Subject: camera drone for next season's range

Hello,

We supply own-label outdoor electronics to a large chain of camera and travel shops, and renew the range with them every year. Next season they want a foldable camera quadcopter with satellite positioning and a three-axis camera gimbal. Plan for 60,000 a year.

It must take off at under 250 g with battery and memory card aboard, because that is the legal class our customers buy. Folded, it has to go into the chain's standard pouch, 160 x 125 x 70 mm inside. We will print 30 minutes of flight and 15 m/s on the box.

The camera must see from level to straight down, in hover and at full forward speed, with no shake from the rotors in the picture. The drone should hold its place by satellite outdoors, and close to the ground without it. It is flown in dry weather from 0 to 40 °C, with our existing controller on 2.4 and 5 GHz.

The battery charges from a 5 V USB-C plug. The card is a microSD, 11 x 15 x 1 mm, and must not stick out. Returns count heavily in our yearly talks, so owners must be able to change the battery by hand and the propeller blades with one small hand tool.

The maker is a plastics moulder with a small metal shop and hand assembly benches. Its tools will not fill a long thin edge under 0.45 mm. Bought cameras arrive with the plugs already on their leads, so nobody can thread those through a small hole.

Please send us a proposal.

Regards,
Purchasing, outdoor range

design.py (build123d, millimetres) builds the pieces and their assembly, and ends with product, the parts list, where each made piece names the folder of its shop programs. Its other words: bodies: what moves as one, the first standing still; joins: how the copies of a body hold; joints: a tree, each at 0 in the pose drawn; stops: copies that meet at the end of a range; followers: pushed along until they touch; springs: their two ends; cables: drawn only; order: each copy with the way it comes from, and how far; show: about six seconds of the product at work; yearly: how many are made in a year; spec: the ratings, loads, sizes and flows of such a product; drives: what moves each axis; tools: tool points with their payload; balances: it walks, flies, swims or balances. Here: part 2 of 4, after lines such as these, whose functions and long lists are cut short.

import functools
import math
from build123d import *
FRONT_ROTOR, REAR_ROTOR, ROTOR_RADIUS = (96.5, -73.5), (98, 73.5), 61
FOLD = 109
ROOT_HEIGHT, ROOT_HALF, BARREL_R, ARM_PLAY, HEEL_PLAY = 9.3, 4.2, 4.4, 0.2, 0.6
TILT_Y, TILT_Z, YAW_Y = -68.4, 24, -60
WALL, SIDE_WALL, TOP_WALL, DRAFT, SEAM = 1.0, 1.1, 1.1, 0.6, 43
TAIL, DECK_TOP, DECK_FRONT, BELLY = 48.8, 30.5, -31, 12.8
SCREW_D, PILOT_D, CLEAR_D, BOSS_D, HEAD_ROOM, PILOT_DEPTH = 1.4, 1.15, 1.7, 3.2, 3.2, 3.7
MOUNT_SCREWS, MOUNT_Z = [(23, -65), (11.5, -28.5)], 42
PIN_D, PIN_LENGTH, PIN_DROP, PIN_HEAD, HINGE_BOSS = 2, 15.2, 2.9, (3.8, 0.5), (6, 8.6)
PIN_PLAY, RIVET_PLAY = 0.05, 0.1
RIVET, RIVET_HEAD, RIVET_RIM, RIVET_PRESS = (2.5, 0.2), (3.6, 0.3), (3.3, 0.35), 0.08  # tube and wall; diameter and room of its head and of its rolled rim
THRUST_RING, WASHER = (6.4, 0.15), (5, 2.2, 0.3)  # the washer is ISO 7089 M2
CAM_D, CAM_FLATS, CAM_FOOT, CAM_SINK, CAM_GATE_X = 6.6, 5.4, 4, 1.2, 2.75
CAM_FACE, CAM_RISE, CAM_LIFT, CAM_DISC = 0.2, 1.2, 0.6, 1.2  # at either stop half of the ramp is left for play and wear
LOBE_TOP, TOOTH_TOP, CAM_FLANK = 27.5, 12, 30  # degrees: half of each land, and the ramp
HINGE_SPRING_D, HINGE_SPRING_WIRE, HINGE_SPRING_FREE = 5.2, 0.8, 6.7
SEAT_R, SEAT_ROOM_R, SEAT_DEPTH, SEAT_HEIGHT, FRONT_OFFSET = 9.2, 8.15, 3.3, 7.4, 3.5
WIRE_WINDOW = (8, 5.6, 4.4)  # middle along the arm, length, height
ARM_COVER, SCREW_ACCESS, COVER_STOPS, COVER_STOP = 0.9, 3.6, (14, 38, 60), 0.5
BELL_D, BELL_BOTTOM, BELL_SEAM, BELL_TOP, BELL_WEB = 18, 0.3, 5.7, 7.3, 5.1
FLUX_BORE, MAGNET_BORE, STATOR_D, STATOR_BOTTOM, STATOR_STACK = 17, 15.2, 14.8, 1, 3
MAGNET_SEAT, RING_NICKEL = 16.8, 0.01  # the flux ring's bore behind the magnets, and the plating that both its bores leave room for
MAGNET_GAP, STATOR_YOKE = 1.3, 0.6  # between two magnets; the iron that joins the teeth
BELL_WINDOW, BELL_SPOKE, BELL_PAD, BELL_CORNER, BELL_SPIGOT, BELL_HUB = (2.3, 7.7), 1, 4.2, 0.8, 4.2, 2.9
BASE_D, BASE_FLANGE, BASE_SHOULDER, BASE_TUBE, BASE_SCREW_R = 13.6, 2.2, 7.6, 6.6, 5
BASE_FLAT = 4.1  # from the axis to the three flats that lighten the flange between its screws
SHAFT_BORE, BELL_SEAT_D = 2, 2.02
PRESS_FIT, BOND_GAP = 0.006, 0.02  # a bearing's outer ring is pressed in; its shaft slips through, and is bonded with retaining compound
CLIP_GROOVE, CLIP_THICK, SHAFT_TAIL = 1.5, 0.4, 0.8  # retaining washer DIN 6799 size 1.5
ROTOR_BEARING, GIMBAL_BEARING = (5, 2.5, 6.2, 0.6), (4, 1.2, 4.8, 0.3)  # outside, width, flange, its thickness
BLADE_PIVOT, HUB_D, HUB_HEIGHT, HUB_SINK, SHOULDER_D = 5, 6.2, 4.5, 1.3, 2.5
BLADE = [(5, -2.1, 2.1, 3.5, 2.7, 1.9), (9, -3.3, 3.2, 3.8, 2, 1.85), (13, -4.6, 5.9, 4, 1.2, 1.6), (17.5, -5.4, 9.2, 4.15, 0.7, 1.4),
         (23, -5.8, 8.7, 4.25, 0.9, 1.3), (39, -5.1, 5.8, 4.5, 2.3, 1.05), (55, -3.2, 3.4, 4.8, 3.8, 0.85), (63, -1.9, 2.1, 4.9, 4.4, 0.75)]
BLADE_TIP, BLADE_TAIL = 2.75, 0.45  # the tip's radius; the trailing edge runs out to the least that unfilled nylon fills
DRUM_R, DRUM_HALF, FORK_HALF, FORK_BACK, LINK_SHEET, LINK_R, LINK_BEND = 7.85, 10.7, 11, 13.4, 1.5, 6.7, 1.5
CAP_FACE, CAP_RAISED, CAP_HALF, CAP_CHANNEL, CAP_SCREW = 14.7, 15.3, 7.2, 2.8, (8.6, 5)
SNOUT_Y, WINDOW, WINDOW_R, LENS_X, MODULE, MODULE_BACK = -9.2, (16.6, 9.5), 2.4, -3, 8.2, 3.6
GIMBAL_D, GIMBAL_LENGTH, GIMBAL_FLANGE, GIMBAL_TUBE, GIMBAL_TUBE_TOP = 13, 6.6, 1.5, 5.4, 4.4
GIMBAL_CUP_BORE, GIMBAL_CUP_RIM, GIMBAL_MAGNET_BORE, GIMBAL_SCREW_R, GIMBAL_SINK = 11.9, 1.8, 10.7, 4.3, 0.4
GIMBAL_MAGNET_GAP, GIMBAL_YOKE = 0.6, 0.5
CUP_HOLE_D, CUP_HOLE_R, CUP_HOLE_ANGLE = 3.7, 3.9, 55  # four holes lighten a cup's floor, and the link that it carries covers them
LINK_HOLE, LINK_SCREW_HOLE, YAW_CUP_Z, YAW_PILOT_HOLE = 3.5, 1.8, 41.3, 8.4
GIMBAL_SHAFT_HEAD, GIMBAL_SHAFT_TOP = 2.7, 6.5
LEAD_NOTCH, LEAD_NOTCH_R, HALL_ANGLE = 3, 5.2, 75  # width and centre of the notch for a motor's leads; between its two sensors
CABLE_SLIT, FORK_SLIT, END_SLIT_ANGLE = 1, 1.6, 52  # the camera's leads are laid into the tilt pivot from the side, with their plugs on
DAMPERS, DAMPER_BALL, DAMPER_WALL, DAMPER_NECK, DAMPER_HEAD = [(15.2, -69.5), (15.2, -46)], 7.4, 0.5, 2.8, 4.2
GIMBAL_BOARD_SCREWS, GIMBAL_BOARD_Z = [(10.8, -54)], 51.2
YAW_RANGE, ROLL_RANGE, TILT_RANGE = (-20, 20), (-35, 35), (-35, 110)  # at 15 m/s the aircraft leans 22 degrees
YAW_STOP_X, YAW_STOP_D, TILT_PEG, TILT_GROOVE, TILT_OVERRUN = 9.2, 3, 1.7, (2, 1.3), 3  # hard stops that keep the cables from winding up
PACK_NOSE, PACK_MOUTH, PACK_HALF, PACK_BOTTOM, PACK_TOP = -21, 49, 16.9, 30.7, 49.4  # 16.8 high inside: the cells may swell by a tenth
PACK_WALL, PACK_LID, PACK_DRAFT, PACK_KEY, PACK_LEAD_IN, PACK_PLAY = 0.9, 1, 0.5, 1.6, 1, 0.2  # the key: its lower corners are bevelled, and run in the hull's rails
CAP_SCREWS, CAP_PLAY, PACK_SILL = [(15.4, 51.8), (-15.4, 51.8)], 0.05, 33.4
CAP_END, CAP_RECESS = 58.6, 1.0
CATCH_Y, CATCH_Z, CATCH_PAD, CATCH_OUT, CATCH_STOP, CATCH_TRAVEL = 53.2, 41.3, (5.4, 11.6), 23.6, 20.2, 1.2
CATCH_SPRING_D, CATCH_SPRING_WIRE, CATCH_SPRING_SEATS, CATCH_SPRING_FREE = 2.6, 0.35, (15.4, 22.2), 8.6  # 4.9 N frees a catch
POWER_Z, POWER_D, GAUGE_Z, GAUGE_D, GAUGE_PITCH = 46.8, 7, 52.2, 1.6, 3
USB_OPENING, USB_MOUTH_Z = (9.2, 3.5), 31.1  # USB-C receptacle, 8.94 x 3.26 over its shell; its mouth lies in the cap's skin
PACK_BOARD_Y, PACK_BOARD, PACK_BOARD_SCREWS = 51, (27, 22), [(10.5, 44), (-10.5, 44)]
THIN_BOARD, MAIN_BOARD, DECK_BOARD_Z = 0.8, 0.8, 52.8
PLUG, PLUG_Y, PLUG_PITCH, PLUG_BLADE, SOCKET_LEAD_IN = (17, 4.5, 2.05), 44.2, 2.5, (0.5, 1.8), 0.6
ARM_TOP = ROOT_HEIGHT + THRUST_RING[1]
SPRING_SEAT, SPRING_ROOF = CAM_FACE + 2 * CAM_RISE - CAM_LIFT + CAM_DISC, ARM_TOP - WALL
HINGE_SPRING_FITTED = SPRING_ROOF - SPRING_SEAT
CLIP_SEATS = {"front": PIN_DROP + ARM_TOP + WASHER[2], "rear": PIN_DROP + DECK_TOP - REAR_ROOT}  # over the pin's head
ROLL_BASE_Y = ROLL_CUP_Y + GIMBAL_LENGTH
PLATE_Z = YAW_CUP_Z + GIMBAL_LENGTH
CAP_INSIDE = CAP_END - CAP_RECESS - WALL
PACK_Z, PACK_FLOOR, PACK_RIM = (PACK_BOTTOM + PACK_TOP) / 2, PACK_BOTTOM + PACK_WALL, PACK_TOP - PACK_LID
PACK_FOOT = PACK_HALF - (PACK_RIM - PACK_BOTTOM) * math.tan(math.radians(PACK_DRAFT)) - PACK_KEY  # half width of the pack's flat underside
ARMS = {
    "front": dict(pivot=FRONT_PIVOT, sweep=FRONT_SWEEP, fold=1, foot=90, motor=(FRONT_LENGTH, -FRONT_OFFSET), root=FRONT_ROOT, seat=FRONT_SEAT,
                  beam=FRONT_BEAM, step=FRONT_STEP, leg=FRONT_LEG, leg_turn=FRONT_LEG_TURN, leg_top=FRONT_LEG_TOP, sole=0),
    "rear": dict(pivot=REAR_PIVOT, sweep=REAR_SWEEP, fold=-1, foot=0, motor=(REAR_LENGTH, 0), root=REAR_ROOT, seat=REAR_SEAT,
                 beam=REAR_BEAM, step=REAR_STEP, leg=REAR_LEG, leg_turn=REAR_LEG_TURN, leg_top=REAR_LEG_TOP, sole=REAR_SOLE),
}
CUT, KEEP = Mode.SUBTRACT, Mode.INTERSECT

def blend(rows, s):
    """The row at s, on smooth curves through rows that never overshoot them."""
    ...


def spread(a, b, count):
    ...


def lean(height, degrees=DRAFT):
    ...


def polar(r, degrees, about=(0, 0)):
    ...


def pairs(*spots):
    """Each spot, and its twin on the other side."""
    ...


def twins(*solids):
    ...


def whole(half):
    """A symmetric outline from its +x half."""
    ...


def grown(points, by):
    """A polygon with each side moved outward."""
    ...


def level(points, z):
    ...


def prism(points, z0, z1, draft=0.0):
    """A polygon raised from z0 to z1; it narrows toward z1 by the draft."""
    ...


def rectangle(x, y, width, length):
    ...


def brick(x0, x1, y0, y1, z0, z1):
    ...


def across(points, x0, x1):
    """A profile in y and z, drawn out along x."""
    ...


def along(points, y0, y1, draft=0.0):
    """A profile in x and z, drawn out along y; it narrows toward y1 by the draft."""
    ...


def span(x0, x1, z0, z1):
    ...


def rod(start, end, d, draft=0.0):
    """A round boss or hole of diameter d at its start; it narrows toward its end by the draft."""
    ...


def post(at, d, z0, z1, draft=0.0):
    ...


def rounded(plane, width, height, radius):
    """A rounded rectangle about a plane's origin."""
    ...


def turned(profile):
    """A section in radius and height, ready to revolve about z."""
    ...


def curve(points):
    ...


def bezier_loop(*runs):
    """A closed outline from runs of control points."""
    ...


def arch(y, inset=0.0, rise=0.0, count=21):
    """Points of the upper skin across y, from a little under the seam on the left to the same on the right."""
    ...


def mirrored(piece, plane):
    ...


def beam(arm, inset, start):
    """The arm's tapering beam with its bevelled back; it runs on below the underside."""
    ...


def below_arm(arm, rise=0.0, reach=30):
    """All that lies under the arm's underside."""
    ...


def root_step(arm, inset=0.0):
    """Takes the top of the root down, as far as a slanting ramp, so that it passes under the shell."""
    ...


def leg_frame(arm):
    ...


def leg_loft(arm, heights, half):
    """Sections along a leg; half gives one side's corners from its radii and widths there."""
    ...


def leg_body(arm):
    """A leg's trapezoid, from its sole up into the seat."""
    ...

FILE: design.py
def leg_pocket(arm, play=0.0, beyond=1.0):
    """The hollow of a leg, open toward the motor's axis; the front ones hold the antennas."""
    def half(r0, r1, w0, w1):
        floor, mouth = (r1 - WALL - play, w1 / 2 - 1.1 - play), w0 / 2 - WALL - play
        return [floor, (r0 - beyond, mouth + beyond * (mouth - floor[1]) / (floor[0] - r0))]
    return leg_loft(arm, (arm["sole"] + 1.6 if arm["sole"] else -beyond, arm["seat"] - SEAT_HEIGHT - 0.6 - play), half)


def wire_window(arm):
    s, length, height = WIRE_WINDOW
    z = arm["root"] + ROOT_HEIGHT / 2
    return brick(s - length / 2, s + length / 2, arm["fold"] * 1.5, arm["fold"] * 30, z - height / 2, z + height / 2)


def motor_screw_spots(arm):
    return [polar(BASE_SCREW_R, arm["leg_turn"] + a, arm["motor"]) for a in (60, 180, 300)]


def cam_angle(arm):
    """How the sliding cam's teeth lie in the arm: half the fold from the fixed cam's lobes."""
    return arm["foot"] + 90 - arm["fold"] * FOLD / 2 - arm["sweep"]


def hinge_bore(arm):
    z = arm["root"]
    flats = Rot(0, 0, cam_angle(arm)) * prism(rectangle(0, 0, 9, CAM_FLATS + 0.24), z, z + ROOT_HEIGHT, DRAFT)
    bore = post((0, 0), CAM_D + 0.18, z - 0.5, z + SPRING_ROOF, DRAFT)
    return bore & flats.fuse(brick(-5, 5, -5, 5, z - 1, z + CAM_FACE + CAM_RISE + 0.15))


@functools.cache
def arm_channel(end, inset):
    """The wire channel, from the hinge barrel to the motor's recess."""
    arm = ARMS[end]
    with BuildPart() as channel:
        add(beam(arm, inset, BARREL_R - 1 + inset))
        add([root_step(arm, inset), post(arm["motor"], 2 * SEAT_ROOM_R - 1.4, 0, 60)], mode=CUT)
    return channel.solids().sort_by(SortBy.VOLUME)[-1]


def cover_stops(arm):
    """Ribs on both walls of the wire channel, on whose ends its cover lies."""
    ribs = []
    for s in COVER_STOPS:
        y0, y1, top, under = blend(arm["beam"], s)
        top = min(top, arm["root"] + ROOT_HEIGHT) if s < min(arm["step"]) else top
        ribs += [prism(rectangle(s, y + side * (WALL + COVER_STOP / 2), 1.1, COVER_STOP + 0.3), top - 0.7, under + ARM_COVER, DRAFT) for y, side in ((y0, 1), (y1, -1))]
    return ribs


@functools.cache
def left_arm(end):
    arm = ARMS[end]
    motor, seat, root = arm["motor"], arm["seat"], arm["root"]
    floor, low = seat - SEAT_DEPTH, seat - SEAT_HEIGHT
    r_out, z_out = arm["leg"][1][1] + 0.8, arm["leg_top"]
    shoulder = [(0, -5), (r_out + 3, -5), (r_out + 3, z_out - 2.2), (SEAT_R - 0.4, z_out + 0.5 * (r_out - SEAT_R) + 0.3), (SEAT_R - 0.4, floor - 0.5), (0, floor - 0.5)]
    if shoulder[3][1] < floor - 0.5:
        shoulder = shoulder[:5] + [(0, floor - 0.5)]
    with BuildPart() as leg:
        add(leg_body(arm))
        add(Pos(*motor) * Solid.revolve(turned(shoulder), 360, Axis.Z), mode=KEEP)
    with BuildPart() as part:
        add(beam(arm, 0, 0))
        add(post(motor, 2 * SEAT_R, seat, low - 2, -1))
        add(post((0, 0), 2 * BARREL_R + lean(2, 1), root - 1, root + ROOT_HEIGHT + 2, 1))
        add([below_arm(arm), root_step(arm)], mode=CUT)
        add(post(motor, 2 * SEAT_ROOM_R + 0.1, low - 2, floor - WALL, 1), mode=CUT)
        add(leg.part)
        add(post((0, 0), THRUST_RING[0], root + ROOT_HEIGHT - 0.3, root + ARM_TOP))  # the spring presses it up against the washer or the deck
        add([post(motor, 2 * SEAT_ROOM_R, floor, seat + 0.4, -1), arm_channel(end, WALL), hinge_bore(arm)], mode=CUT)
        add(cover_stops(arm))
        add([leg_pocket(arm), wire_window(arm), post(motor, 4.8, low, seat)], mode=CUT)
        add([post((0, 0), RIVET[0] - RIVET_PRESS, root, root + 12), post((0, 0), RIVET_HEAD[0] + 0.2, root + ARM_TOP - RIVET_HEAD[1], root + 12)], mode=CUT)
        add([post(at, LINK_SCREW_HOLE, low, seat) for at in motor_screw_spots(arm)], mode=CUT)
        if end == "front":
            add(leg_frame(arm) * prism(rectangle(7.2, 0, 3.2, 4.6), low - 1, floor - WALL, DRAFT), mode=CUT)  # the coax's way into the leg
            add(leg_frame(arm) * prism(rectangle(10.8, 0, 2, 6.6), low + 0.6, seat, -2), mode=CUT)
        # the small rib ahead of the motor
        s = motor[0] - 12.5
        top = blend(arm["beam"], s)[2]
        add(prism(rectangle(s, sum(blend(arm["beam"], s)[:2]) / 2, 1.4, 3.4), top - 0.5, top + 0.6, 10))
    return part.part


@functools.cache
def left_arm_cover(end):
    """The strip that closes the wire channel and the seat from below; the motor's screws come out through it."""
    arm = ARMS[end]
    with BuildPart() as cover:
        add(beam(arm, WALL + 0.06, BARREL_R + 0.7))
        add(post(arm["motor"], 2 * SEAT_ROOM_R - 0.15, 10, 50))
        add(below_arm(arm, ARM_COVER), mode=KEEP)
        add([below_arm(arm, 0, 31), leg_frame(arm) * brick(arm["leg"][1][0] - 0.15, 20, -10, 10, 0, 60)], mode=CUT)
        add([post(at, SCREW_ACCESS, 10, 50) for at in motor_screw_spots(arm)], mode=CUT)
    return cover.part


def make_front_arm_left():
    return left_arm("front")


def make_front_arm_right():
    return mirrored(left_arm("front"), Plane.XZ)


def make_rear_arm_left():
    return left_arm("rear")


def make_rear_arm_right():
    return mirrored(left_arm("rear"), Plane.XZ)


def make_front_arm_cover_left():
    return left_arm_cover("front")


def make_front_arm_cover_right():
    return mirrored(left_arm_cover("front"), Plane.XZ)


def make_rear_arm_cover_left():
    return left_arm_cover("rear")


def make_rear_arm_cover_right():
    return mirrored(left_arm_cover("rear"), Plane.XZ)


def make_leg_cover():
    """Closes a front leg's inner face and sole; drawn about the motor's axis, x outward."""
    arm = dict(ARMS["front"], motor=(0, 0), leg_turn=0)
    face = arm["leg"][0][0]
    with BuildPart() as cover:
        add(leg_pocket(arm, 0.07, 0))
        add(brick(face + ARM_COVER, 20, -10, 10, WALL, 50), mode=CUT)
    return cover.part


def make_antenna():
    """A printed dipole strip with its coax."""
    with BuildPart() as strip:
        Box(0.5, 4.5, 30, align=(Align.MIN, Align.CENTER, Align.MIN))
    return strip.part


# ================================================================ hinges; z from the arm's underside
def cam_lobes(land, z, rise, centre):
    """Two opposite lobes whose ramps rise evenly with the angle."""
    lobes = []
    for middle in (centre, centre + 180):
        stations = [(-land - CAM_FLANK * k / 3, 1 - k / 3) for k in (3, 2, 1, 0)] + [(land + CAM_FLANK * k / 3, 1 - k / 3) for k in range(4)]
        sections = []
        for angle, share in stations:
            inner, outer, back = polar(0.8, middle + angle), polar(4.5, middle + angle), z - math.copysign(0.25, rise)
            tip = z + rise * share - math.copysign(0.01, rise) * (share == 0)
            sections.append(Wire.make_polygon([(*inner, back), (*outer, back), (*outer, tip), (*inner, tip)]))
        lobes.append(Solid.make_loft(sections, ruled=True))
    return lobes


def gate_pockets():
    """Notches that keep the gate's vestige off the faces that fit and slide."""
    return twins(brick(CAM_GATE_X, 4, -0.65, 0.65, -5, 5))


def make_fixed_cam():
    with BuildPart() as cam:
        add(post((0, 0), CAM_D + 1, -0.1, CAM_FACE))
        add(cam_lobes(LOBE_TOP, CAM_FACE, CAM_RISE, 90))
        add(brick(-4, 4, -CAM_FOOT / 2, CAM_FOOT / 2, -CAM_SINK, 0))
        add(post((0, 0), CAM_D, -5, 5), mode=KEEP)
        add([post((0, 0), RIVET[0] + RIVET_PLAY, -5, 5), post((0, 0), 3.4, CAM_FACE - 0.1, 5), *gate_pockets()], mode=CUT)
        add(brick(-RIVET_RIM[0] / 2 - 0.15, RIVET_RIM[0] / 2 + 0.15, -5, 5, -5, RIVET_RIM[1] - CAM_SINK), mode=CUT)
    return cam.part


def make_sliding_cam():
    """Its teeth lie along x, its two flats key it in the arm."""
    face = SPRING_SEAT - CAM_DISC
    with BuildPart() as cam:
        add(post((0, 0), CAM_D + 1, face, face + CAM_DISC))
        add(cam_lobes(TOOTH_TOP, face, -CAM_RISE, 0))
        add(post((0, 0), CAM_D, -5, 5) & brick(-5, 5, -CAM_FLATS / 2, CAM_FLATS / 2, -5, 5), mode=KEEP)
        add([post((0, 0), RIVET[0] + 1.5 * RIVET_PLAY, -5, 5), post((0, 0), 3.4, face + 0.1, -5), *gate_pockets()], mode=CUT)
    return cam.part


def coil(d, wire, length):
    with BuildPart() as spring:
        with BuildSketch():
            Circle(d / 2)
            Circle(d / 2 - wire, mode=CUT)
        extrude(amount=length)
    return spring.part


def make_hinge_spring():
    return coil(HINGE_SPRING_D, HINGE_SPRING_WIRE, HINGE_SPRING_FITTED)


def make_hinge_rivet():
    """Rolled over under the fixed cam, it keeps spring and cams in the arm until the arm is fitted; then it is the arm's bush on the pin."""
    (r, wall), head, rim = (RIVET[0] / 2, RIVET[1]), ARM_TOP - RIVET_HEAD[1], 0.05 - CAM_SINK
    return revolved([(r - wall, rim), (RIVET_RIM[0] / 2, rim), (RIVET_RIM[0] / 2, rim + wall), (r, rim + wall), (r, head), (RIVET_HEAD[0] / 2, head),
                     (RIVET_HEAD[0] / 2, head + wall), (r - wall, head + wall)])


def pin_groove(end):
    return CLIP_SEATS[end] - 0.1, CLIP_SEATS[end] + CLIP_THICK


def hinge_pin(end):
    """Head and clip close the spring's force, so that none of it lifts the shell; z = 0 lies on the head."""
    r, head, (g0, g1) = PIN_D / 2, PIN_HEAD[0] / 2, pin_groove(end)
    return revolved([(0, -PIN_HEAD[1]), (head, -PIN_HEAD[1]), (head, 0), (r, 0), (r, g0), (CLIP_GROOVE / 2, g0), (CLIP_GROOVE / 2, g1), (r, g1),
                     (r, PIN_LENGTH - 0.3), (r - 0.2, PIN_LENGTH), (0, PIN_LENGTH)])


def make_front_hinge_pin():
    return hinge_pin("front")


def make_rear_hinge_pin():
    return hinge_pin("rear")


def make_hinge_washer():
    return coil(WASHER[0], (WASHER[0] - WASHER[1]) / 2, WASHER[2])


# ================================================================ rotor motors; z from the seat's top
def revolved(profile):
    with BuildPart() as part:
        revolve(turned(profile), Axis.Z)
    return part.part


ROTOR_TUBE_TOP = STATOR_BOTTOM + STATOR_STACK
ROTOR_HUB_NOSE = ROTOR_TUBE_TOP + ROTOR_BEARING[3]
BASE_TAP_ANGLES = (60, 180, 300)
SHAFT_D, TAP_D, TAP_PITCH = SHAFT_BORE - BOND_GAP, 1.6, 0.35


def base_profile(flange_d, shoulder_d, tube_d, heights, bearing, sink):
    """The outside and the bore of a motor base, each from the tube's end; heights: foot, flange, shoulder, tube."""
    (foot, flange, shoulder, top), bore, room, lead = heights, (bearing[0] - PRESS_FIT) / 2, bearing[2] / 2 + 0.15, 0.15
    outside = [(tube_d / 2 - lead, top), (tube_d / 2, top - 2 * lead), (tube_d / 2, shoulder), (shoulder_d / 2, shoulder), (shoulder_d / 2, flange), (flange_d / 2, flange), (flange_d / 2, foot)]
    inside = [(bore + 0.1, top), (bore, top - 0.3), (bore, foot + sink + 0.3), (bore + 0.1, foot + sink), (room, foot + sink), (room, foot)]
    return outside, inside


MOTOR_BASE = base_profile(BASE_D, BASE_SHOULDER, BASE_TUBE, (-SEAT_DEPTH, BASE_FLANGE - SEAT_DEPTH, STATOR_BOTTOM, ROTOR_TUBE_TOP), ROTOR_BEARING, ROTOR_BEARING[3])
BASE_TAPS = [polar(BASE_SCREW_R, a) for a in BASE_TAP_ANGLES]


def motor_base(profile, taps, *notches):
    """Flange and bearing tube."""
    with BuildPart() as base:
        revolve(turned([*profile[0], *profile[1][::-1]]), Axis.Z)
        with Locations(*taps):
            Hole(TAP_D / 2)
        for notch in notches:
            add(notch, mode=CUT)
    return base.part


def make_motor_base():
    flat = brick(BASE_FLAT, BASE_D, -BASE_D, BASE_D, -SEAT_DEPTH - 1, 0)
    return motor_base(MOTOR_BASE, BASE_TAPS, *(Rot(0, 0, a + 180) * flat for a in BASE_TAP_ANGLES))


def stator_core(bore, outside, z, stack, tooth, yoke):
    with BuildPart() as core:
        with BuildSketch(Plane.XY.offset(z)):
            Circle(outside / 2)
            Circle(outside / 2 - 0.5, mode=CUT)
            with PolarLocations(outside / 2, 9, start_angle=20):
                Rectangle(2, 0.9, mode=CUT)
            with PolarLocations((bore + outside) / 4, 9):
                Rectangle((outside - bore) / 2 - 0.4, tooth)
            Circle(bore / 2 + yoke)
            Circle(bore / 2, mode=CUT)
        extrude(amount=stack)
    return core.part


def stator_coils(bore, outside, z, stack, tooth, build):
    """Nine coils round the teeth, and the wire that links them."""
    r0, r1 = bore / 2 + 0.62, outside / 2 - 0.8
    station = lambda r, thick: rounded(Plane.YZ.offset(r).shift_origin((r, 0, z + stack / 2)), tooth + 2 * thick, stack + 2 * min(thick, build), 0.9 * min(thick, build))
    widest = lambda r: r * math.tan(math.radians(19)) - tooth / 2
    one = Solid.make_loft([station(r0, widest(r0)), station(r1, widest(r1))], ruled=True) - brick(0, 9, -tooth / 2, tooth / 2, z, z + stack)
    with BuildPart() as coils:
        add([Rot(0, 0, 40 * k) * one for k in range(9)])
        add(revolved([(r0 + 0.3, z - 0.3), (r0 + 0.6, z - 0.3), (r0 + 0.6, z - 0.05), (r0 + 0.3, z - 0.05)]))
    return coils.part


def magnet_ring(bore, outside, z0, z1, gap):
    """Twelve arc magnets on their bonding film."""
    with BuildPart() as ring:
        with BuildSketch(Plane.XY.offset(z0)):
            Circle(outside / 2)
            Circle(bore / 2, mode=CUT)
            with PolarLocations(bore / 2, 12):
                Rectangle(outside - bore - 0.4, gap, mode=CUT)
        extrude(amount=z1 - z0)
    return ring.part


def make_rotor_stator():
    return stator_core(BASE_TUBE + 0.04, STATOR_D, STATOR_BOTTOM, STATOR_STACK, 1.3, STATOR_YOKE)


def make_rotor_windings():
    return stator_coils(BASE_TUBE + 0.04, STATOR_D, STATOR_BOTTOM, STATOR_STACK, 1.3, 0.75)


def make_rotor_magnets():
    return magnet_ring(MAGNET_BORE, MAGNET_SEAT - 0.04, STATOR_BOTTOM - 0.2, BELL_SPIGOT, MAGNET_GAP)


def flux_ring_bore():
    """From the seam down: the seat on the bell's spigot, a short taper, and the magnets' seat."""
    wide, narrow = FLUX_BORE / 2 + RING_NICKEL, MAGNET_SEAT / 2 + RING_NICKEL
    return [(wide, BELL_SEAM), (wide, BELL_SPIGOT + 0.2), (narrow, BELL_SPIGOT - 0.1), (narrow, BELL_BOTTOM)]


def make_flux_ring():
    return revolved([(BELL_D / 2, BELL_BOTTOM), (BELL_D / 2, BELL_SEAM), *flux_ring_bore()])


@functools.cache
def bell_windows():
    """Six windows between the spokes; the two spokes along x carry the blades."""
    with BuildSketch() as windows:
        Circle(BELL_WINDOW[1])
        Circle(BELL_WINDOW[0], mode=CUT)
        for angle, width in ((0, 2), (66, BELL_SPOKE), (114, BELL_SPOKE)):
            Rectangle(BELL_D, width, rotation=angle, mode=CUT)
        with Locations(*pairs((BLADE_PIVOT, 0))):
            Circle(BELL_PAD / 2, mode=CUT)
        offset(amount=-BELL_CORNER)
    return [Face(face.outer_wire().offset_2d(BELL_CORNER)) for face in windows.faces()]


BELL_SPIGOT_D, BELL_CHAMFER = FLUX_BORE - BOND_GAP, 0.4


def make_bell_top():
    r, spigot = BELL_D / 2, BELL_SPIGOT_D / 2
    with BuildPart() as bell:
        revolve(turned([(SHAFT_BORE / 2, BELL_SPIGOT), (spigot - 0.1, BELL_SPIGOT), (spigot, BELL_SPIGOT + 0.3), (spigot, BELL_SEAM), (r, BELL_SEAM),
                        (r, BELL_TOP - BELL_CHAMFER), (r - BELL_CHAMFER, BELL_TOP), (SHAFT_BORE / 2, BELL_TOP)]), Axis.Z)
        with BuildSketch(Plane.XY.offset(BELL_WEB)):  # room for the windings
            Circle(BELL_WINDOW[1])
            Circle(BELL_HUB / 2, mode=CUT)
        extrude(amount=-1, mode=CUT)
        add(post((0, 0), BELL_HUB + 1, BELL_SPIGOT - 1, ROTOR_HUB_NOSE), mode=CUT)  # the hub ends on the upper bearing
        extrude(bell_windows(), amount=10, both=True, mode=CUT)
        with Locations(*pairs((BLADE_PIVOT, 0, BELL_TOP))):
            Hole(TAP_D / 2)
    return bell.part


SHAFT_GROOVE = (-SEAT_DEPTH - CLIP_THICK - 0.1, -SEAT_DEPTH)

SHAFT_END = SHAFT_GROOVE[0] - SHAFT_TAIL


def make_rotor_shaft():
    r, seat, (g0, g1) = SHAFT_D / 2, BELL_SEAT_D / 2, SHAFT_GROOVE
    return revolved([(0, SHAFT_END), (r - 0.2, SHAFT_END), (r, SHAFT_END + 0.2), (r, g0), (CLIP_GROOVE / 2, g0), (CLIP_GROOVE / 2, g1), (r, g1),
                     (r, ROTOR_HUB_NOSE), (seat, ROTOR_HUB_NOSE), (seat, BELL_TOP - 0.3), (r - 0.15, BELL_TOP), (0, BELL_TOP)])


def make_shaft_clip():
    with BuildPart() as clip:
        with BuildSketch():
            Circle(2)
            Circle(CLIP_GROOVE / 2, mode=CUT)
            Polygon((0, -0.64), (2.2, -0.9), (2.2, 0.9), (0, 0.64), align=None, mode=CUT)
        extrude(amount=CLIP_THICK)
    return clip.part


def outer_ring(size):
    """A flanged miniature bearing's outer ring with balls and shields; the flange's face lies on z = 0."""
    outside, width, flange, thick = size
    return revolved([(1.45, 0.05), (outside / 2 - 0.3, 0.05), (outside / 2 - 0.3, 0), (flange / 2, 0), (flange / 2, thick), (outside / 2, thick),
                     (outside / 2, width - 0.1), (outside / 2 - 0.1, width), (1.45, width)])


def inner_ring(size):
    return revolved([(SHAFT_BORE / 2, 0), (1.4, 0), (1.4, size[1]), (SHAFT_BORE / 2, size[1])])


def make_rotor_bearing_outer():
    return outer_ring(ROTOR_BEARING)


def make_rotor_bearing_inner():
    return inner_ring(ROTOR_BEARING)


# ================================================================ blades; x from the blade's pivot, z from the bell's top
def blade_runs(r):
    """Control points of the upper face, camber line and lower face of the blade that turns clockwise, between its rounded edges."""
    lead, trail, z0, z1, thick = blend(BLADE, r)
    nose, tail = thick / 4, BLADE_TAIL / 2
    lead, trail = lead + 0.9 * nose, trail - tail
    camber = 0.045 * (trail - lead)
    shape = ((0, 0, nose), (0.15, 0.6, 0.65 * thick), (0.4, 1.6, 0.55 * thick), (0.8, 0.7, 0.3 * thick), (1, 0, tail))  # share of the chord, of the camber; half thickness
    return [[Vector(r - BLADE_PIVOT, lead + (trail - lead) * f, z0 + (z1 - z0) * f + camber * c + side * half) for f, c, half in shape] for side in (1, 0, -1)]


def blade_edge(runs, end):
    """Control points of the leading (end 0) or trailing (end -1) edge's round, from the upper face to the lower."""
    top, _, low = runs
    reach = (top[end] - low[end]).length * 2 / 3
    top, low = ([run[end], run[end] + (run[end] - run[-2 if end else 1]).normalized() * reach] for run in (top, low))
    return [*top, *low[::-1]]


BLADE_STATIONS = spread(BLADE[0][0] + 0.6, BLADE[-1][0], 26)


def blade_loft(stations):
    return Solid.make_loft([bezier_loop(runs[0], blade_edge(runs, -1), runs[2][::-1], blade_edge(runs, 0)[::-1]) for runs in map(blade_runs, stations)])


@functools.cache
def make_blade_cw():
    tip, waist = ROTOR_RADIUS - BLADE_PIVOT - BLADE_TIP, 3
    with BuildPart() as pad:
        with BuildSketch():
            SlotCenterToCenter(14.4, 4.6)
        extrude(amount=8)
        add(Pos(0, 0, 0.35) * blade_loft(BLADE_STATIONS[:7]), mode=KEEP)
    with BuildPart() as blade:
        add(blade_loft(BLADE_STATIONS))
        add(brick(tip, tip + 9, -6, 6, 0, 8) - post((tip, 0.1), 2 * BLADE_TIP, -1, 9), mode=CUT)
        add(pad.part)
        revolve(turned([(0, 0.05), (HUB_D / 2 - 0.06, 0.05), (HUB_D / 2, waist), (HUB_D / 2 - 0.04, HUB_HEIGHT), (0, HUB_HEIGHT)]), Axis.Z)
        add([post((0, 0), SHOULDER_D + 0.08, -1, 9), post((0, 0), 4.2, HUB_HEIGHT - HUB_SINK, 9), brick(-4, HUB_D / 2 + 0.5, -4, 4, HUB_HEIGHT, 9)], mode=CUT)
    return blade.part


def make_blade_ccw():
    return mirrored(make_blade_cw(), Plane.XZ)


def cross_recess(z, span, depth):
    wings = [Solid.make_loft([level(rectangle(0, 0, *top), z + 0.01), level(rectangle(0, 0, *low), z - depth)], ruled=True)
             for top, low in (((span, 0.4), (0.7, 0.35)), ((0.4, span), (0.35, 0.7)))]
    return wings


BLADE_THREAD = BELL_TOP - BELL_WEB - 0.1
BLADE_SHOULDER = HUB_HEIGHT - HUB_SINK + 0.08


def make_blade_screw():
    """A shoulder screw M1.6 that leaves the blade free; z = 0 is its shoulder."""
    top = BLADE_SHOULDER + 1.1
    with BuildPart() as screw:
        revolve(turned([(0, -BLADE_THREAD), (TAP_D / 2, -BLADE_THREAD), (TAP_D / 2, 0), (SHOULDER_D / 2, 0), (SHOULDER_D / 2, BLADE_SHOULDER), (1.9, BLADE_SHOULDER),
                        (1.9, top - 0.3), (1.6, top), (0, top)]), Axis.Z)
        add(cross_recess(top, 2, 0.9), mode=CUT)
    return screw.part


def pan_screw(d, length, head, height, point):
    with BuildPart() as screw:
        revolve(turned([(0, -length), (point[0] / 2, -length), (d / 2, point[1] - length), (d / 2, 0), (head / 2, 0), (head / 2, 0.5 * height),
                        (0.44 * head, 0.85 * height), (0.3 * head, height), (0, height)]), Axis.Z)
        add(cross_recess(height, 0.58 * head, 0.7 * height), mode=CUT)
    return screw.part


def tapping_screw(length):
    return pan_screw(SCREW_D, length, 2.7, 1.16, (0.3, 1.12))


def make_motor_screw():
    return pan_screw(TAP_D, 3, 3.2, 1.3, (1.2, 0.19))


# ================================================================ gimbal motors; z from the base's outer face
GIMBAL_HUB_NOSE = GIMBAL_TUBE_TOP + GIMBAL_BEARING[3]
GIMBAL_STATOR = (GIMBAL_TUBE + 0.04, GIMBAL_MAGNET_BORE - 0.3, GIMBAL_FLANGE + 0.9, 1.7, 0.9)
GIMBAL_CUP_FLOOR = GIMBAL_LENGTH - GIMBAL_FLANGE
GIMBAL_BASE = base_profile(GIMBAL_D, GIMBAL_TUBE + 0.6, GIMBAL_TUBE, (0, GIMBAL_FLANGE, GIMBAL_STATOR[2], GIMBAL_TUBE_TOP), GIMBAL_BEARING, GIMBAL_SINK + GIMBAL_BEARING[3])
GIMBAL_TAPS = pairs((GIMBAL_SCREW_R, 0))
CUP_HOLES = pairs(polar(CUP_HOLE_R, CUP_HOLE_ANGLE), polar(CUP_HOLE_R, -CUP_HOLE_ANGLE))


def lead_notch(z0, z1):
    """Open to the rim, toward +y: a motor's leads lie in it, clear of the link and of the turning cup."""
    return post((0, LEAD_NOTCH_R), LEAD_NOTCH, z0, z1).fuse(brick(-LEAD_NOTCH / 2, LEAD_NOTCH / 2, LEAD_NOTCH_R, 9, z0, z1))


def make_gimbal_base():
    return motor_base(GIMBAL_BASE, GIMBAL_TAPS, lead_notch(-1, GIMBAL_FLANGE + 1))


def make_gimbal_cup():
    """The steel rotor, which is its own flux ring."""
    with BuildPart() as cup:
        revolve(turned([(SHAFT_BORE / 2, GIMBAL_CUP_FLOOR), (GIMBAL_CUP_BORE / 2, GIMBAL_CUP_FLOOR), (GIMBAL_CUP_BORE / 2, GIMBAL_CUP_RIM), (GIMBAL_D / 2, GIMBAL_CUP_RIM),
                        (GIMBAL_D / 2, GIMBAL_LENGTH - 0.2), (GIMBAL_D / 2 - 0.2, GIMBAL_LENGTH), (SHAFT_BORE / 2, GIMBAL_LENGTH)]), Axis.Z)
        with Locations(*GIMBAL_TAPS):
            Hole(TAP_D / 2)
        with Locations(*CUP_HOLES):
            Hole(CUP_HOLE_D / 2)
    return cup.part


def make_gimbal_shaft():
    r, head, top = SHAFT_D / 2, GIMBAL_SHAFT_HEAD / 2, GIMBAL_SHAFT_TOP
    return revolved([(0, 0), (head, 0), (head, GIMBAL_SINK), (r, GIMBAL_SINK), (r, top - 0.3), (r - 0.15, top), (0, top)])


def make_gimbal_shim():
    return coil(2.8, 0.38, GIMBAL_CUP_FLOOR - GIMBAL_HUB_NOSE)


def make_gimbal_stator():
    return stator_core(*GIMBAL_STATOR, GIMBAL_YOKE)


def make_gimbal_windings():
    return stator_coils(*GIMBAL_STATOR, 0.45)


def make_gimbal_magnets():
    return magnet_ring(GIMBAL_MAGNET_BORE, GIMBAL_CUP_BORE - 0.04, GIMBAL_CUP_RIM + 0.4, GIMBAL_CUP_FLOOR - 0.6, GIMBAL_MAGNET_GAP)


def make_hall_flex():
    """A sector of flexible circuit with two linear Hall sensors under the magnets' edge."""
    with BuildPart() as flex:
        with BuildSketch(Plane.XY.offset(GIMBAL_FLANGE)):
            Circle(GIMBAL_CUP_BORE / 2 - 0.1)
            Circle(3.6, mode=CUT)
            Polygon((0, 0), (9, 8), (-9, 8), align=None, mode=KEEP)
        extrude(amount=0.12)
        with BuildSketch(Plane.XY.offset(GIMBAL_FLANGE + 0.12)):
            with PolarLocations(5.25, 2, start_angle=90 - HALL_ANGLE / 2, angular_range=2 * HALL_ANGLE):
                Rectangle(0.9, 1.3)
        extrude(amount=0.3)
    return flex.part


def make_gimbal_bearing_outer():
    return outer_ring(GIMBAL_BEARING)


def make_gimbal_bearing_inner():
    return inner_ring(GIMBAL_BEARING)


# ================================================================ gimbal links
def motor_holes(centre, axis, spread_way, depth=4):
    """Clearance for a gimbal motor's shaft and its two screws."""
    c, a, w = Vector(centre), Vector(axis) * depth, Vector(spread_way) * GIMBAL_SCREW_R
    return [rod(c - a, c + a, LINK_HOLE), *(rod(c + k * w - a, c + k * w + a, LINK_SCREW_HOLE) for k in (1, -1))]


def make_roll_fork():
    """The U that carries the camera; the origin lies on the tilt axis."""
    outside, back = FORK_HALF + LINK_SHEET, FORK_BACK + LINK_SHEET
    with BuildPart() as fork:
        with BuildSketch(Plane.XY.offset(-LINK_R)):
            with Locations((0, back - 20)):
                RectangleRounded(2 * outside, 40, LINK_BEND + LINK_SHEET)
            with Locations((0, FORK_BACK - 20)):
                RectangleRounded(2 * FORK_HALF, 40, LINK_BEND, mode=CUT)
        extrude(amount=2 * LINK_R)
        add(brick(-20, 20, -40, 0, -10, 10) - rod((-21, 0, 0), (21, 0, 0), 2 * LINK_R), mode=CUT)
        add(motor_holes((0, 0, 0), (1, 0, 0), (0, 1, 0), 20), mode=CUT)
        add(motor_holes((0, back, 0), (0, 1, 0), (1, 0, 0)), mode=CUT)
        add([rod((-20, CAP_SCREW[0], z), (20, CAP_SCREW[0], z), PILOT_D) for z in (CAP_SCREW[1], -CAP_SCREW[1])], mode=CUT)
        add(Plane((0, 0, 0), x_dir=(0, -1, 0), z_dir=(1, 0, 0)) * lead_notch(0, 20), mode=CUT)  # the tilt motor's leads
        add(brick(-20, 0, -FORK_SLIT / 2, FORK_SLIT / 2, -10, 0), mode=CUT)  # the camera's leads
    return fork.part


YAW_REACH, YAW_DROP = ROLL_BASE_Y - YAW_Y, YAW_CUP_Z - TILT_Z


def make_yaw_link():
    """The crank from the yaw motor down to the roll motor; the origin lies on the yaw cup's face."""
    with BuildPart() as link:
        with BuildSketch(Plane.YZ.offset(-LINK_R)):
            with Locations((YAW_REACH + LINK_SHEET - 30, -30)):
                RectangleRounded(60, 60, LINK_BEND + LINK_SHEET)
            with Locations((YAW_REACH - 30, -30 - LINK_SHEET)):
                RectangleRounded(60, 60, LINK_BEND, mode=CUT)
        extrude(amount=2 * LINK_R)
        add(brick(-10, 10, -70, 0, -70, 5) - post((0, 0), 2 * LINK_R, -5, 6), mode=CUT)
        add(brick(-10, 10, -5, 30, -70, -YAW_DROP) - rod((0, 5, -YAW_DROP), (0, 31, -YAW_DROP), 2 * LINK_R), mode=CUT)
        add(motor_holes((0, 0, 0), (0, 0, 1), (0, 1, 0)), mode=CUT)
        add(motor_holes((0, YAW_REACH, -YAW_DROP), (0, 1, 0), (1, 0, 0)), mode=CUT)
        add(rod((0, 5, -YAW_PILOT_HOLE), (0, 30, -YAW_PILOT_HOLE), LINK_HOLE), mode=CUT)  # the die's pilot hole
    return link.part


def make_fork_cap():
    """The round cap with its wire channel on each arm of the fork; drawn as the one on +x."""
    sheet = FORK_HALF + LINK_SHEET
    with BuildPart() as cap:
        add(Rot(0, 90, 0) * revolved([(0, FORK_HALF), (DRUM_R, FORK_HALF), (DRUM_R - 0.05, CAP_FACE - 0.6), (DRUM_R - 0.6, CAP_FACE), (0, CAP_FACE)]))
        add(brick(0, sheet, 0, 20, -10, 10), mode=CUT)
        add(rod((FORK_HALF - 1, 0, 0), (sheet, 0, 0), 2 * LINK_R + 0.2), mode=CUT)
        add(brick(sheet, CAP_FACE, 0, FORK_BACK - 0.3, -CAP_HALF, CAP_HALF))
        with BuildSketch(Plane.YZ.offset(CAP_FACE - 0.2)):
            Circle(LINK_R + 0.1)
            with Locations(((FORK_BACK + LINK_SHEET) / 2, 0)):
                Rectangle(FORK_BACK + LINK_SHEET, 2 * CAP_CHANNEL)
        extrude(amount=CAP_RAISED - CAP_FACE + 0.2)
        add(brick(sheet, CAP_FACE, FORK_BACK - 1, FORK_BACK + LINK_SHEET, -CAP_CHANNEL, CAP_CHANNEL))
        # room for the motor's screws and for the camera's cable
        add(rod((sheet - 1, 0, 0), (CAP_RAISED - WALL, 0, 0), 2 * LINK_R - 1.4), mode=CUT)
        add(brick(sheet - 1, CAP_FACE - 0.4, 0, 20, -CAP_CHANNEL + 1, CAP_CHANNEL - 1), mode=CUT)
        for z in (CAP_SCREW[1], -CAP_SCREW[1]):
            add([rod((0, CAP_SCREW[0], z), (20, CAP_SCREW[0], z), CLEAR_D), rod((sheet + 1.2, CAP_SCREW[0], z), (20, CAP_SCREW[0], z), 2.9)], mode=CUT)
    return cap.part


def make_pivot_bush():
    """The hollow, slit idle pivot through which the camera's leads leave; z = 0 is the fork's outer face."""
    r, peg = LINK_HOLE / 2, (0, -GIMBAL_SCREW_R)
    with BuildPart() as bush:
        revolve(turned([(0.85, 0.8), (2.7, 0.8), (2.7, 0), (r + 0.03, 0), (r + 0.03, -LINK_SHEET), (r - 0.08, -LINK_SHEET - 0.2), (r - 0.1, -4.3), (0.85, -4.3)]), Axis.Z)
        # the peg that keys it in the fork and stops the tilt; the fork's cap holds its head down
        add(brick(-1.1, 1.1, -2, peg[1], 0, 0.8))
        add(post(peg, 2.6, 0, CAP_RAISED - WALL - FORK_HALF - LINK_SHEET - 0.1, DRAFT))
        add(post(peg, TILT_PEG, 0.1, DRUM_HALF - FORK_HALF - LINK_SHEET - TILT_GROOVE[1] + 0.2, DRAFT))
        add(brick(-5, 0, -CABLE_SLIT / 2, CABLE_SLIT / 2, -6, 2), mode=CUT)
    return bush.part


# ================================================================ camera; the origin lies on the tilt axis
CASE_WEB = FORK_HALF - GIMBAL_LENGTH  # the face on which the tilt motor's cup is screwed
DRUM_BORE = 2 * (DRUM_R - 1.05)
END_KEY = (DRUM_BORE / 2 - 0.4, 0.5)  # inner face and half width of the rib that clocks the drum's end


def facing(y, x=0.0):
    return Plane((x, y, 0), x_dir=(1, 0, 0), z_dir=(0, -1, 0))


def module_seat():
    """Four ribs in the drum: the camera module slides in between two and stops on the other two."""
    x, side = LENS_X - MODULE / 2, MODULE / 2 + 0.05
    return [rib for k in (1, -1) for rib in (brick(x, CASE_WEB, 1.9, 3, k * side, k * DRUM_R), brick(x, CASE_WEB, MODULE_BACK, DRUM_R, k * 1.7, k * 2.8))]


def camera_bores():
    """The drum's two ends: the near one for the camera module, the far one for the tilt motor with its screws."""
    near = rod((-DRUM_HALF - 9, 0, 0), (CASE_WEB - LINK_SHEET, 0, 0), DRUM_BORE + 2 * lean(9), DRAFT)
    near -= [brick(-DRUM_HALF, CASE_WEB, END_KEY[0], DRUM_R, -END_KEY[1], END_KEY[1]), *module_seat()]
    far = rod((DRUM_HALF + 9, 0, 0), (CASE_WEB, 0, 0), DRUM_BORE + 2 * lean(9), DRAFT)
    return near, far.fuse(*motor_holes((CASE_WEB - 0.5, 0, 0), (1, 0, 0), (0, 0, 1), 1))


def make_camera_case():
    with BuildPart() as case:
        add(rod((-DRUM_HALF, 0, 0), (DRUM_HALF, 0, 0), 2 * DRUM_R))
        add(Solid.make_loft([rounded(facing(-2.4), 2 * DRUM_HALF - 0.8, 2 * DRUM_R - 1.1, 2), rounded(facing(SNOUT_Y), WINDOW[0] + 2.2, WINDOW[1] + 2.2, WINDOW_R + 1)], ruled=True))
        add(camera_bores(), mode=CUT)
        extrude(Face(rounded(facing(SNOUT_Y - 1), WINDOW[0] + 0.1, WINDOW[1] + 0.1, WINDOW_R)), amount=2.3, dir=(0, 1, 0), mode=CUT)
        add(brick(LENS_X - MODULE / 2 - 0.1, LENS_X + MODULE / 2 + 0.1, SNOUT_Y, -3, -MODULE / 2 - 0.1, MODULE / 2 + 0.1), mode=CUT)
    return case.part


def make_camera_end():
    """Closes the drum's near end and runs on the pivot bush; z = 0 is its outer face."""
    r, bore = DRUM_BORE / 2 - 0.04, LINK_HOLE / 2 + 0.02
    sweep = CenterArc((0, 0), GIMBAL_SCREW_R, -90 - TILT_RANGE[1] - TILT_OVERRUN, TILT_RANGE[1] - TILT_RANGE[0] + 2 * TILT_OVERRUN)
    with BuildPart() as end:
        revolve(turned([(bore, 0), (r, 0), (r - 0.03, 2), (r - 1.1, 2), (r - 1.1, 1.1), (bore + 1.1, 1.1), (bore + 1.1, 2.6), (bore, 2.6)]), Axis.Z)
        with BuildSketch():  # the groove in which the stop's peg runs, and the wall behind it
            SlotArc(sweep, TILT_GROOVE[0] + 1.8)
        extrude(amount=TILT_GROOVE[1] + 0.9, dir=(0, 0, 1))
        with BuildSketch():
            SlotArc(sweep, TILT_GROOVE[0])
        extrude(amount=TILT_GROOVE[1], dir=(0, 0, 1), mode=CUT)
        add(brick(-END_KEY[1] - 0.05, END_KEY[1] + 0.05, END_KEY[0] - 0.05, DRUM_R, -1, 3), mode=CUT)
        add(Rot(0, 0, END_SLIT_ANGLE) * brick(0, DRUM_R, -CABLE_SLIT / 2, CABLE_SLIT / 2, -1, 3), mode=CUT)
    return end.part


def make_camera_bezel():
    with BuildPart() as bezel:
        extrude(Face(rounded(facing(SNOUT_Y + 1.3), *WINDOW, WINDOW_R)), amount=1.3, dir=(0, -1, 0))
        chamfer(bezel.faces().sort_by(Axis.Y)[0].edges(), 0.25)
        add(rod((LENS_X, SNOUT_Y - 0.1, 0), (LENS_X, SNOUT_Y + 1.4, 0), 7.2, 28), mode=CUT)
    return bezel.part


def make_camera_glass():
    with BuildPart() as glass:
        add(rod((LENS_X, SNOUT_Y + 1.3, 0), (LENS_X, SNOUT_Y + 1.6, 0), 7))
    return glass.part


def make_camera_module():
    """Lens, holder and the board with image sensor and inertial sensor."""
    with BuildPart() as module:
        add(brick(LENS_X - MODULE / 2, LENS_X + MODULE / 2, -6.2, MODULE_BACK, -MODULE / 2, MODULE / 2))
        add(rod((LENS_X, -6.2, 0), (LENS_X, SNOUT_Y + 1.6, 0), 7))
        add(rod((LENS_X, SNOUT_Y + 1.6, 0), (LENS_X, SNOUT_Y + 2.2, 0), 5, 35), mode=CUT)
        add(Pos(LENS_X, SNOUT_Y + 5.7, 0) * Solid.make_sphere(4) & brick(-9, 3, -9, -6.7, -3, 3))
    return module.part


# ================================================================ gimbal suspension
def make_gimbal_plate():
    with BuildPart() as plate:
        with BuildSketch(Plane.XY.offset(PLATE_Z)):
            with Locations((0, YAW_Y)):
                Circle(7.4)
                Rectangle(2 * YAW_STOP_X + YAW_STOP_D + 1, 10)
            for x, y in pairs(*DAMPERS):
                add(Face(level(rectangle(math.dist((x, y), (0, YAW_Y)) / 2, 0, math.dist((x, y), (0, YAW_Y)), 5), 0)).moved(Pos(0, YAW_Y) * Rot(0, 0, math.degrees(math.atan2(y - YAW_Y, x)))))
            with Locations(*pairs(*DAMPERS)):
                Circle(3.2)
            with Locations(*pairs(*GIMBAL_BOARD_SCREWS)):
                Circle(2.6)
            with Locations(*pairs(*DAMPERS)):
                Circle(DAMPER_NECK / 2, mode=CUT)
        extrude(amount=LINK_SHEET)
        add([post(at, BOSS_D, PLATE_Z + 1, GIMBAL_BOARD_Z) for at in pairs(*GIMBAL_BOARD_SCREWS)])
        add([post(at, YAW_STOP_D, YAW_CUP_Z - LINK_SHEET, PLATE_Z + 0.5, -DRAFT) for at in pairs((YAW_STOP_X, YAW_Y))])  # the yaw link meets them at 27 degrees
        add([post(at, PILOT_D, 40, 60) for at in pairs(*GIMBAL_BOARD_SCREWS)], mode=CUT)
        add([post(at, DAMPER_HEAD + 0.4, PLATE_Z + WALL, 60) for at in pairs(*DAMPERS)], mode=CUT)
        add(motor_holes((0, YAW_Y, PLATE_Z), (0, 0, 1), (1, 0, 0)), mode=CUT)
    return plate.part


def make_gimbal_mount():
    """The frame on the hull's posts that carries the four dampers."""
    half = [(0, -40.5), (11.8, -40.5), (11.8, -72.8), (18.6, -72.8), (25.4, -66.6), (25.4, -62.6), (18.6, -56), (18.6, -39), (13.9, -32), (13.9, -26.1), (9.1, -26.1), (7.5, -36), (0, -36)]
    with BuildPart() as mount:
        with BuildSketch(Plane.XY.offset(MOUNT_Z)) as plan:
            add(Face(level([*half[1:-1], *((-x, y) for x, y in reversed(half[1:-1]))], 0)))
            fillet(plan.vertices(), 1.5)
            with Locations(*pairs(*DAMPERS)):
                Circle(DAMPER_NECK / 2, mode=CUT)
            with Locations(*pairs(*MOUNT_SCREWS)):
                Circle(CLEAR_D / 2, mode=CUT)
        extrude(amount=WALL)
        add(twins(prism(rectangle(15.2, -57.7, 1, 15), MOUNT_Z + 0.5, MOUNT_Z + 3)))
    return mount.part


def damper_ball(inset):
    """The ball's outside, or with an inset its hollow; a collar's height is left at each end."""
    height = PLATE_Z - MOUNT_Z - WALL - 2 * DAMPER_WALL
    with BuildPart() as ball:
        with BuildSketch(Plane.XZ):
            with Locations((0, DAMPER_WALL + height / 2)):
                SlotOverall(DAMPER_BALL - 2 * inset, height - 2 * inset)
            split(bisect_by=Plane.YZ)
        revolve(axis=Axis.Z)
    return ball.part


def damper_hollow(top):
    return damper_ball(DAMPER_WALL) + post((0, 0), DAMPER_NECK - 2 * DAMPER_WALL, -WALL - 1, top)


def make_damper():
    """A thin-walled silicone ball with a collar and a button at each end; z = 0 is the mount's top."""
    span, neck, head = PLATE_Z - MOUNT_Z - WALL, DAMPER_NECK / 2, DAMPER_HEAD / 2
    with BuildPart() as damper:
        revolve(turned([(0, span + WALL + 1), (head - 0.7, span + WALL + 1), (head, span + WALL), (neck, span + WALL), (neck, span), (head, span),
                        (head, 0), (neck, 0), (neck, -WALL), (head, -WALL), (head - 0.7, -WALL - 1), (0, -WALL - 1)]), Axis.Z)
        add(damper_ball(0))
        add(damper_hollow(span + WALL + 2), mode=CUT)
    return damper.part


# ================================================================ battery
def tail_section(y, inset=0.0):
    """The outline of the battery's cap across y."""
    top = arch(y, inset, count=15)
    a, low = top[0].X, DECK_TOP + 0.2 + inset + 0.06 * (y - PACK_MOUTH)
    left = [tuple(top[0]), (a - 0.1, y, low + 3.5), (a - 2, y, low), (a - 8.5, y, low)]
    right = [(-x, y, z) for x, y, z in left]
    return Wire([curve(top), Edge.make_bezier(*right), Edge.make_line(right[-1], left[-1]), Edge.make_bezier(*left[::-1])])


def tail_plug(inset, y0, y1):
    return Solid.make_loft([tail_section(y0, inset), tail_section(y1, inset)], ruled=True)


def pack_plan(inset=0.0):
    """The pack's outline at its rim; the nose's corners lead it into the bay."""
    return grown(whole([(PACK_HALF - PACK_LEAD_IN, PACK_NOSE), (PACK_HALF, PACK_NOSE + PACK_LEAD_IN), (PACK_HALF, PACK_MOUTH + 8)]), -inset)


def tray_plug(inset=0.0):
    """All that the tray's floor and walls enclose; it runs on behind the pack's mouth."""
    bevels = along(grown(whole([(PACK_FOOT, PACK_BOTTOM), (PACK_FOOT + 22, PACK_BOTTOM + 22)]), -inset), PACK_NOSE - 1, PACK_MOUTH + 9)
    nose = across(grown([(PACK_NOSE + PACK_LEAD_IN, PACK_BOTTOM), (70, PACK_BOTTOM), (70, PACK_BOTTOM + 22), (PACK_NOSE + PACK_LEAD_IN - 22, PACK_BOTTOM + 22)], -inset), -20, 20)
    return prism(pack_plan(inset), PACK_RIM, PACK_BOTTOM - 1, PACK_DRAFT) & bevels & nose


def behind_flange():
    """What lies behind the front face of the tray's flange, which is drafted both ways from the rim."""
    front = PACK_MOUTH - lean(PACK_RIM - PACK_BOTTOM, PACK_DRAFT)
    return across([(front + lean(30, PACK_DRAFT), PACK_RIM - 30), (front, PACK_RIM), (front + lean(30, PACK_DRAFT), PACK_RIM + 30), (80, PACK_RIM + 30), (80, PACK_RIM - 30)], -40, 40)


def catch_window(play=0.12):
    reach = CATCH_PAD[1] / 2 + play
    return along(span(CATCH_STOP - 0.5, 35, CATCH_Z - reach, CATCH_Z + reach), CATCH_Y + CATCH_PAD[0] / 2 + play, PACK_MOUTH - 1, -DRAFT)


CATCH_BACK, CRADLE, HOOK_Z = CATCH_STOP - 0.9, (1.4, 2.8), (CATCH_Z - 2.6, CATCH_Z + 2.6)
SOCKET = (PLUG[0], 3.4)
SOCKET_Z = DECK_BOARD_Z - PLUG[2] / 2
USB_Y = PACK_BOARD_Y + THIN_BOARD + 1.63
PACK_BOARD_Z = DECK_TOP + 2.2 + PACK_BOARD[1] / 2


def usb_notch():
    """Open to the cap's mouth, so that the cap slides over the receptacle."""
    back = USB_Y + USB_OPENING[1] / 2
    return Solid.extrude(Face(rounded(Plane((0, back - 10, 20)), USB_OPENING[0], 20, 0.4)), (0, 0, DECK_TOP + 2.6 - 20))


def make_battery_case():
    """The tray for the cells; its flange carries the board and is screwed and bonded into the cap."""
    back, (ear_x, ear_z), inside = PACK_MOUTH + WALL, PACK_BOARD_SCREWS[0], PACK_HALF - PACK_WALL - 0.2
    window = whole([(inside - 1, PACK_SILL), (inside, PACK_SILL + 1), (inside, ear_z - BOSS_D / 2 - 0.2), (ear_x - BOSS_D / 2 - 0.2, ear_z - BOSS_D / 2 - 0.2), (ear_x - BOSS_D / 2 - 0.2, PACK_RIM)])
    tongue, cap_room = USB_OPENING[0] / 2 - CAP_PLAY, tail_plug(WALL + CAP_PLAY, PACK_MOUTH - 1, CAP_INSIDE)
    with BuildPart() as flange:
        add([brick(-30, 30, PACK_MOUTH - 1, back, 20, 70), brick(-PACK_BOARD[0] / 2, PACK_BOARD[0] / 2, back, PACK_BOARD_Y, 20, PACK_SILL)])
        add(cap_room & behind_flange(), mode=KEEP)
        add(along(window, PACK_MOUTH - 2, back + 2), mode=CUT)
        add(twins(brick(CATCH_STOP - 0.05, 30, 45, 55, CATCH_Z - 8.2, CATCH_Z + 10.2), brick(CATCH_BACK - CATCH_TRAVEL - 0.1, 30, 45, 55, HOOK_Z[0] - 0.1, HOOK_Z[1] + 0.1)), mode=CUT)
        add(brick(-SOCKET[0] / 2 - 0.1, SOCKET[0] / 2 + 0.1, 45, 55, SOCKET_Z - SOCKET[1] / 2 - 0.1, SOCKET_Z + SOCKET[1] / 2 + 0.1), mode=CUT)
    with BuildPart() as case:
        add(tray_plug())
        add([tray_plug(PACK_WALL) - brick(-20, 20, PACK_MOUTH - PACK_WALL, 60, 20, PACK_SILL), brick(-20, 20, PACK_MOUTH, 60, 20, 60)], mode=CUT)
        add(flange.part)
        add([rod((x, back - 0.3, z), (x, PACK_BOARD_Y, z), BOSS_D) for x, z in PACK_BOARD_SCREWS])
        end = PACK_BOARD_Y + THIN_BOARD - 0.1  # the tongue fills the cap's notch ahead of the receptacle
        add(across([(PACK_MOUTH, PACK_BOTTOM), (end, PACK_BOTTOM + 0.15), (end, PACK_FLOOR + 0.5), (PACK_MOUTH, PACK_FLOOR + 0.5)], -tongue, tongue))
        add([rod((x, 47, z), (x, 53, z), d) for spots, d in ((PACK_BOARD_SCREWS, PILOT_D), (CAP_SCREWS, CLEAR_D)) for x, z in spots], mode=CUT)
    return case.part


def make_battery_lid():
    """Bonded onto the tray's rim, where a lip locates it."""
    lip = PACK_WALL + CAP_PLAY
    with BuildPart() as lid:
        add(prism(pack_plan(), PACK_RIM, PACK_TOP))
        add(across([(PACK_NOSE - 1, PACK_TOP - 0.8), (PACK_NOSE + 2, PACK_TOP + 0.4), (PACK_NOSE - 1, PACK_TOP + 0.4)], -20, 20), mode=CUT)  # the lead-in
        add(prism(pack_plan(lip), PACK_RIM, PACK_RIM - 0.6) - brick(lip + PACK_WALL - PACK_HALF, PACK_HALF - lip - PACK_WALL, PACK_NOSE + lip + PACK_WALL, 60, 40, 60))
        add(brick(-20, 20, PACK_MOUTH - 0.2, 60, 40, 60), mode=CUT)
    return lid.part


def gauge_spots():
    return [((k - 1.5) * GAUGE_PITCH, GAUGE_Z) for k in range(4)]


@functools.cache
def make_battery_cap():
    seat, flange = CATCH_SPRING_SEATS[0], PACK_MOUTH + WALL
    with BuildPart() as room:
        add(tail_plug(WALL, PACK_MOUTH - 1, CAP_INSIDE))
        # flats that the catches stop on, and the cradles of their springs
        upper = [(seat, CRADLE[0]), (CATCH_BACK - CATCH_TRAVEL, CRADLE[0]), (CATCH_BACK - CATCH_TRAVEL, CRADLE[1]), (seat - 1.4, CRADLE[1])]
        cradle = [(x, CATCH_Z + z) for x, z in upper] + [(x, CATCH_Z - z) for x, z in reversed(upper)]
        add(twins(along(span(CATCH_STOP, 30, CATCH_Z - 8, CATCH_Z + 10), CAP_INSIDE + 0.1, 45, DRAFT), along(cradle, CAP_INSIDE + 0.1, PACK_BOARD_Y + 0.3, DRAFT)), mode=CUT)
        add([rod((x, flange, z), (x, 60, z), BOSS_D, -DRAFT) for x, z in CAP_SCREWS], mode=CUT)
    recess = Solid.make_loft([tail_section(CAP_END - CAP_RECESS, 2), tail_section(CAP_END + 1, 1.2)], ruled=True)
    with BuildPart() as cap:
        add(tail_plug(0, PACK_MOUTH, CAP_END))
        add([room.part, recess, usb_notch()], mode=CUT)
        add(twins(catch_window()), mode=CUT)
        add([rod((x, flange - 1, z), (x, flange + PILOT_DEPTH, z), PILOT_D) for x, z in CAP_SCREWS], mode=CUT)
        add([rod((0, 54, POWER_Z), (0, 60, POWER_Z), POWER_D + 0.3), *(rod((x, 54, z), (x, 60, z), GAUGE_D) for x, z in gauge_spots())], mode=CUT)
    return cap.part
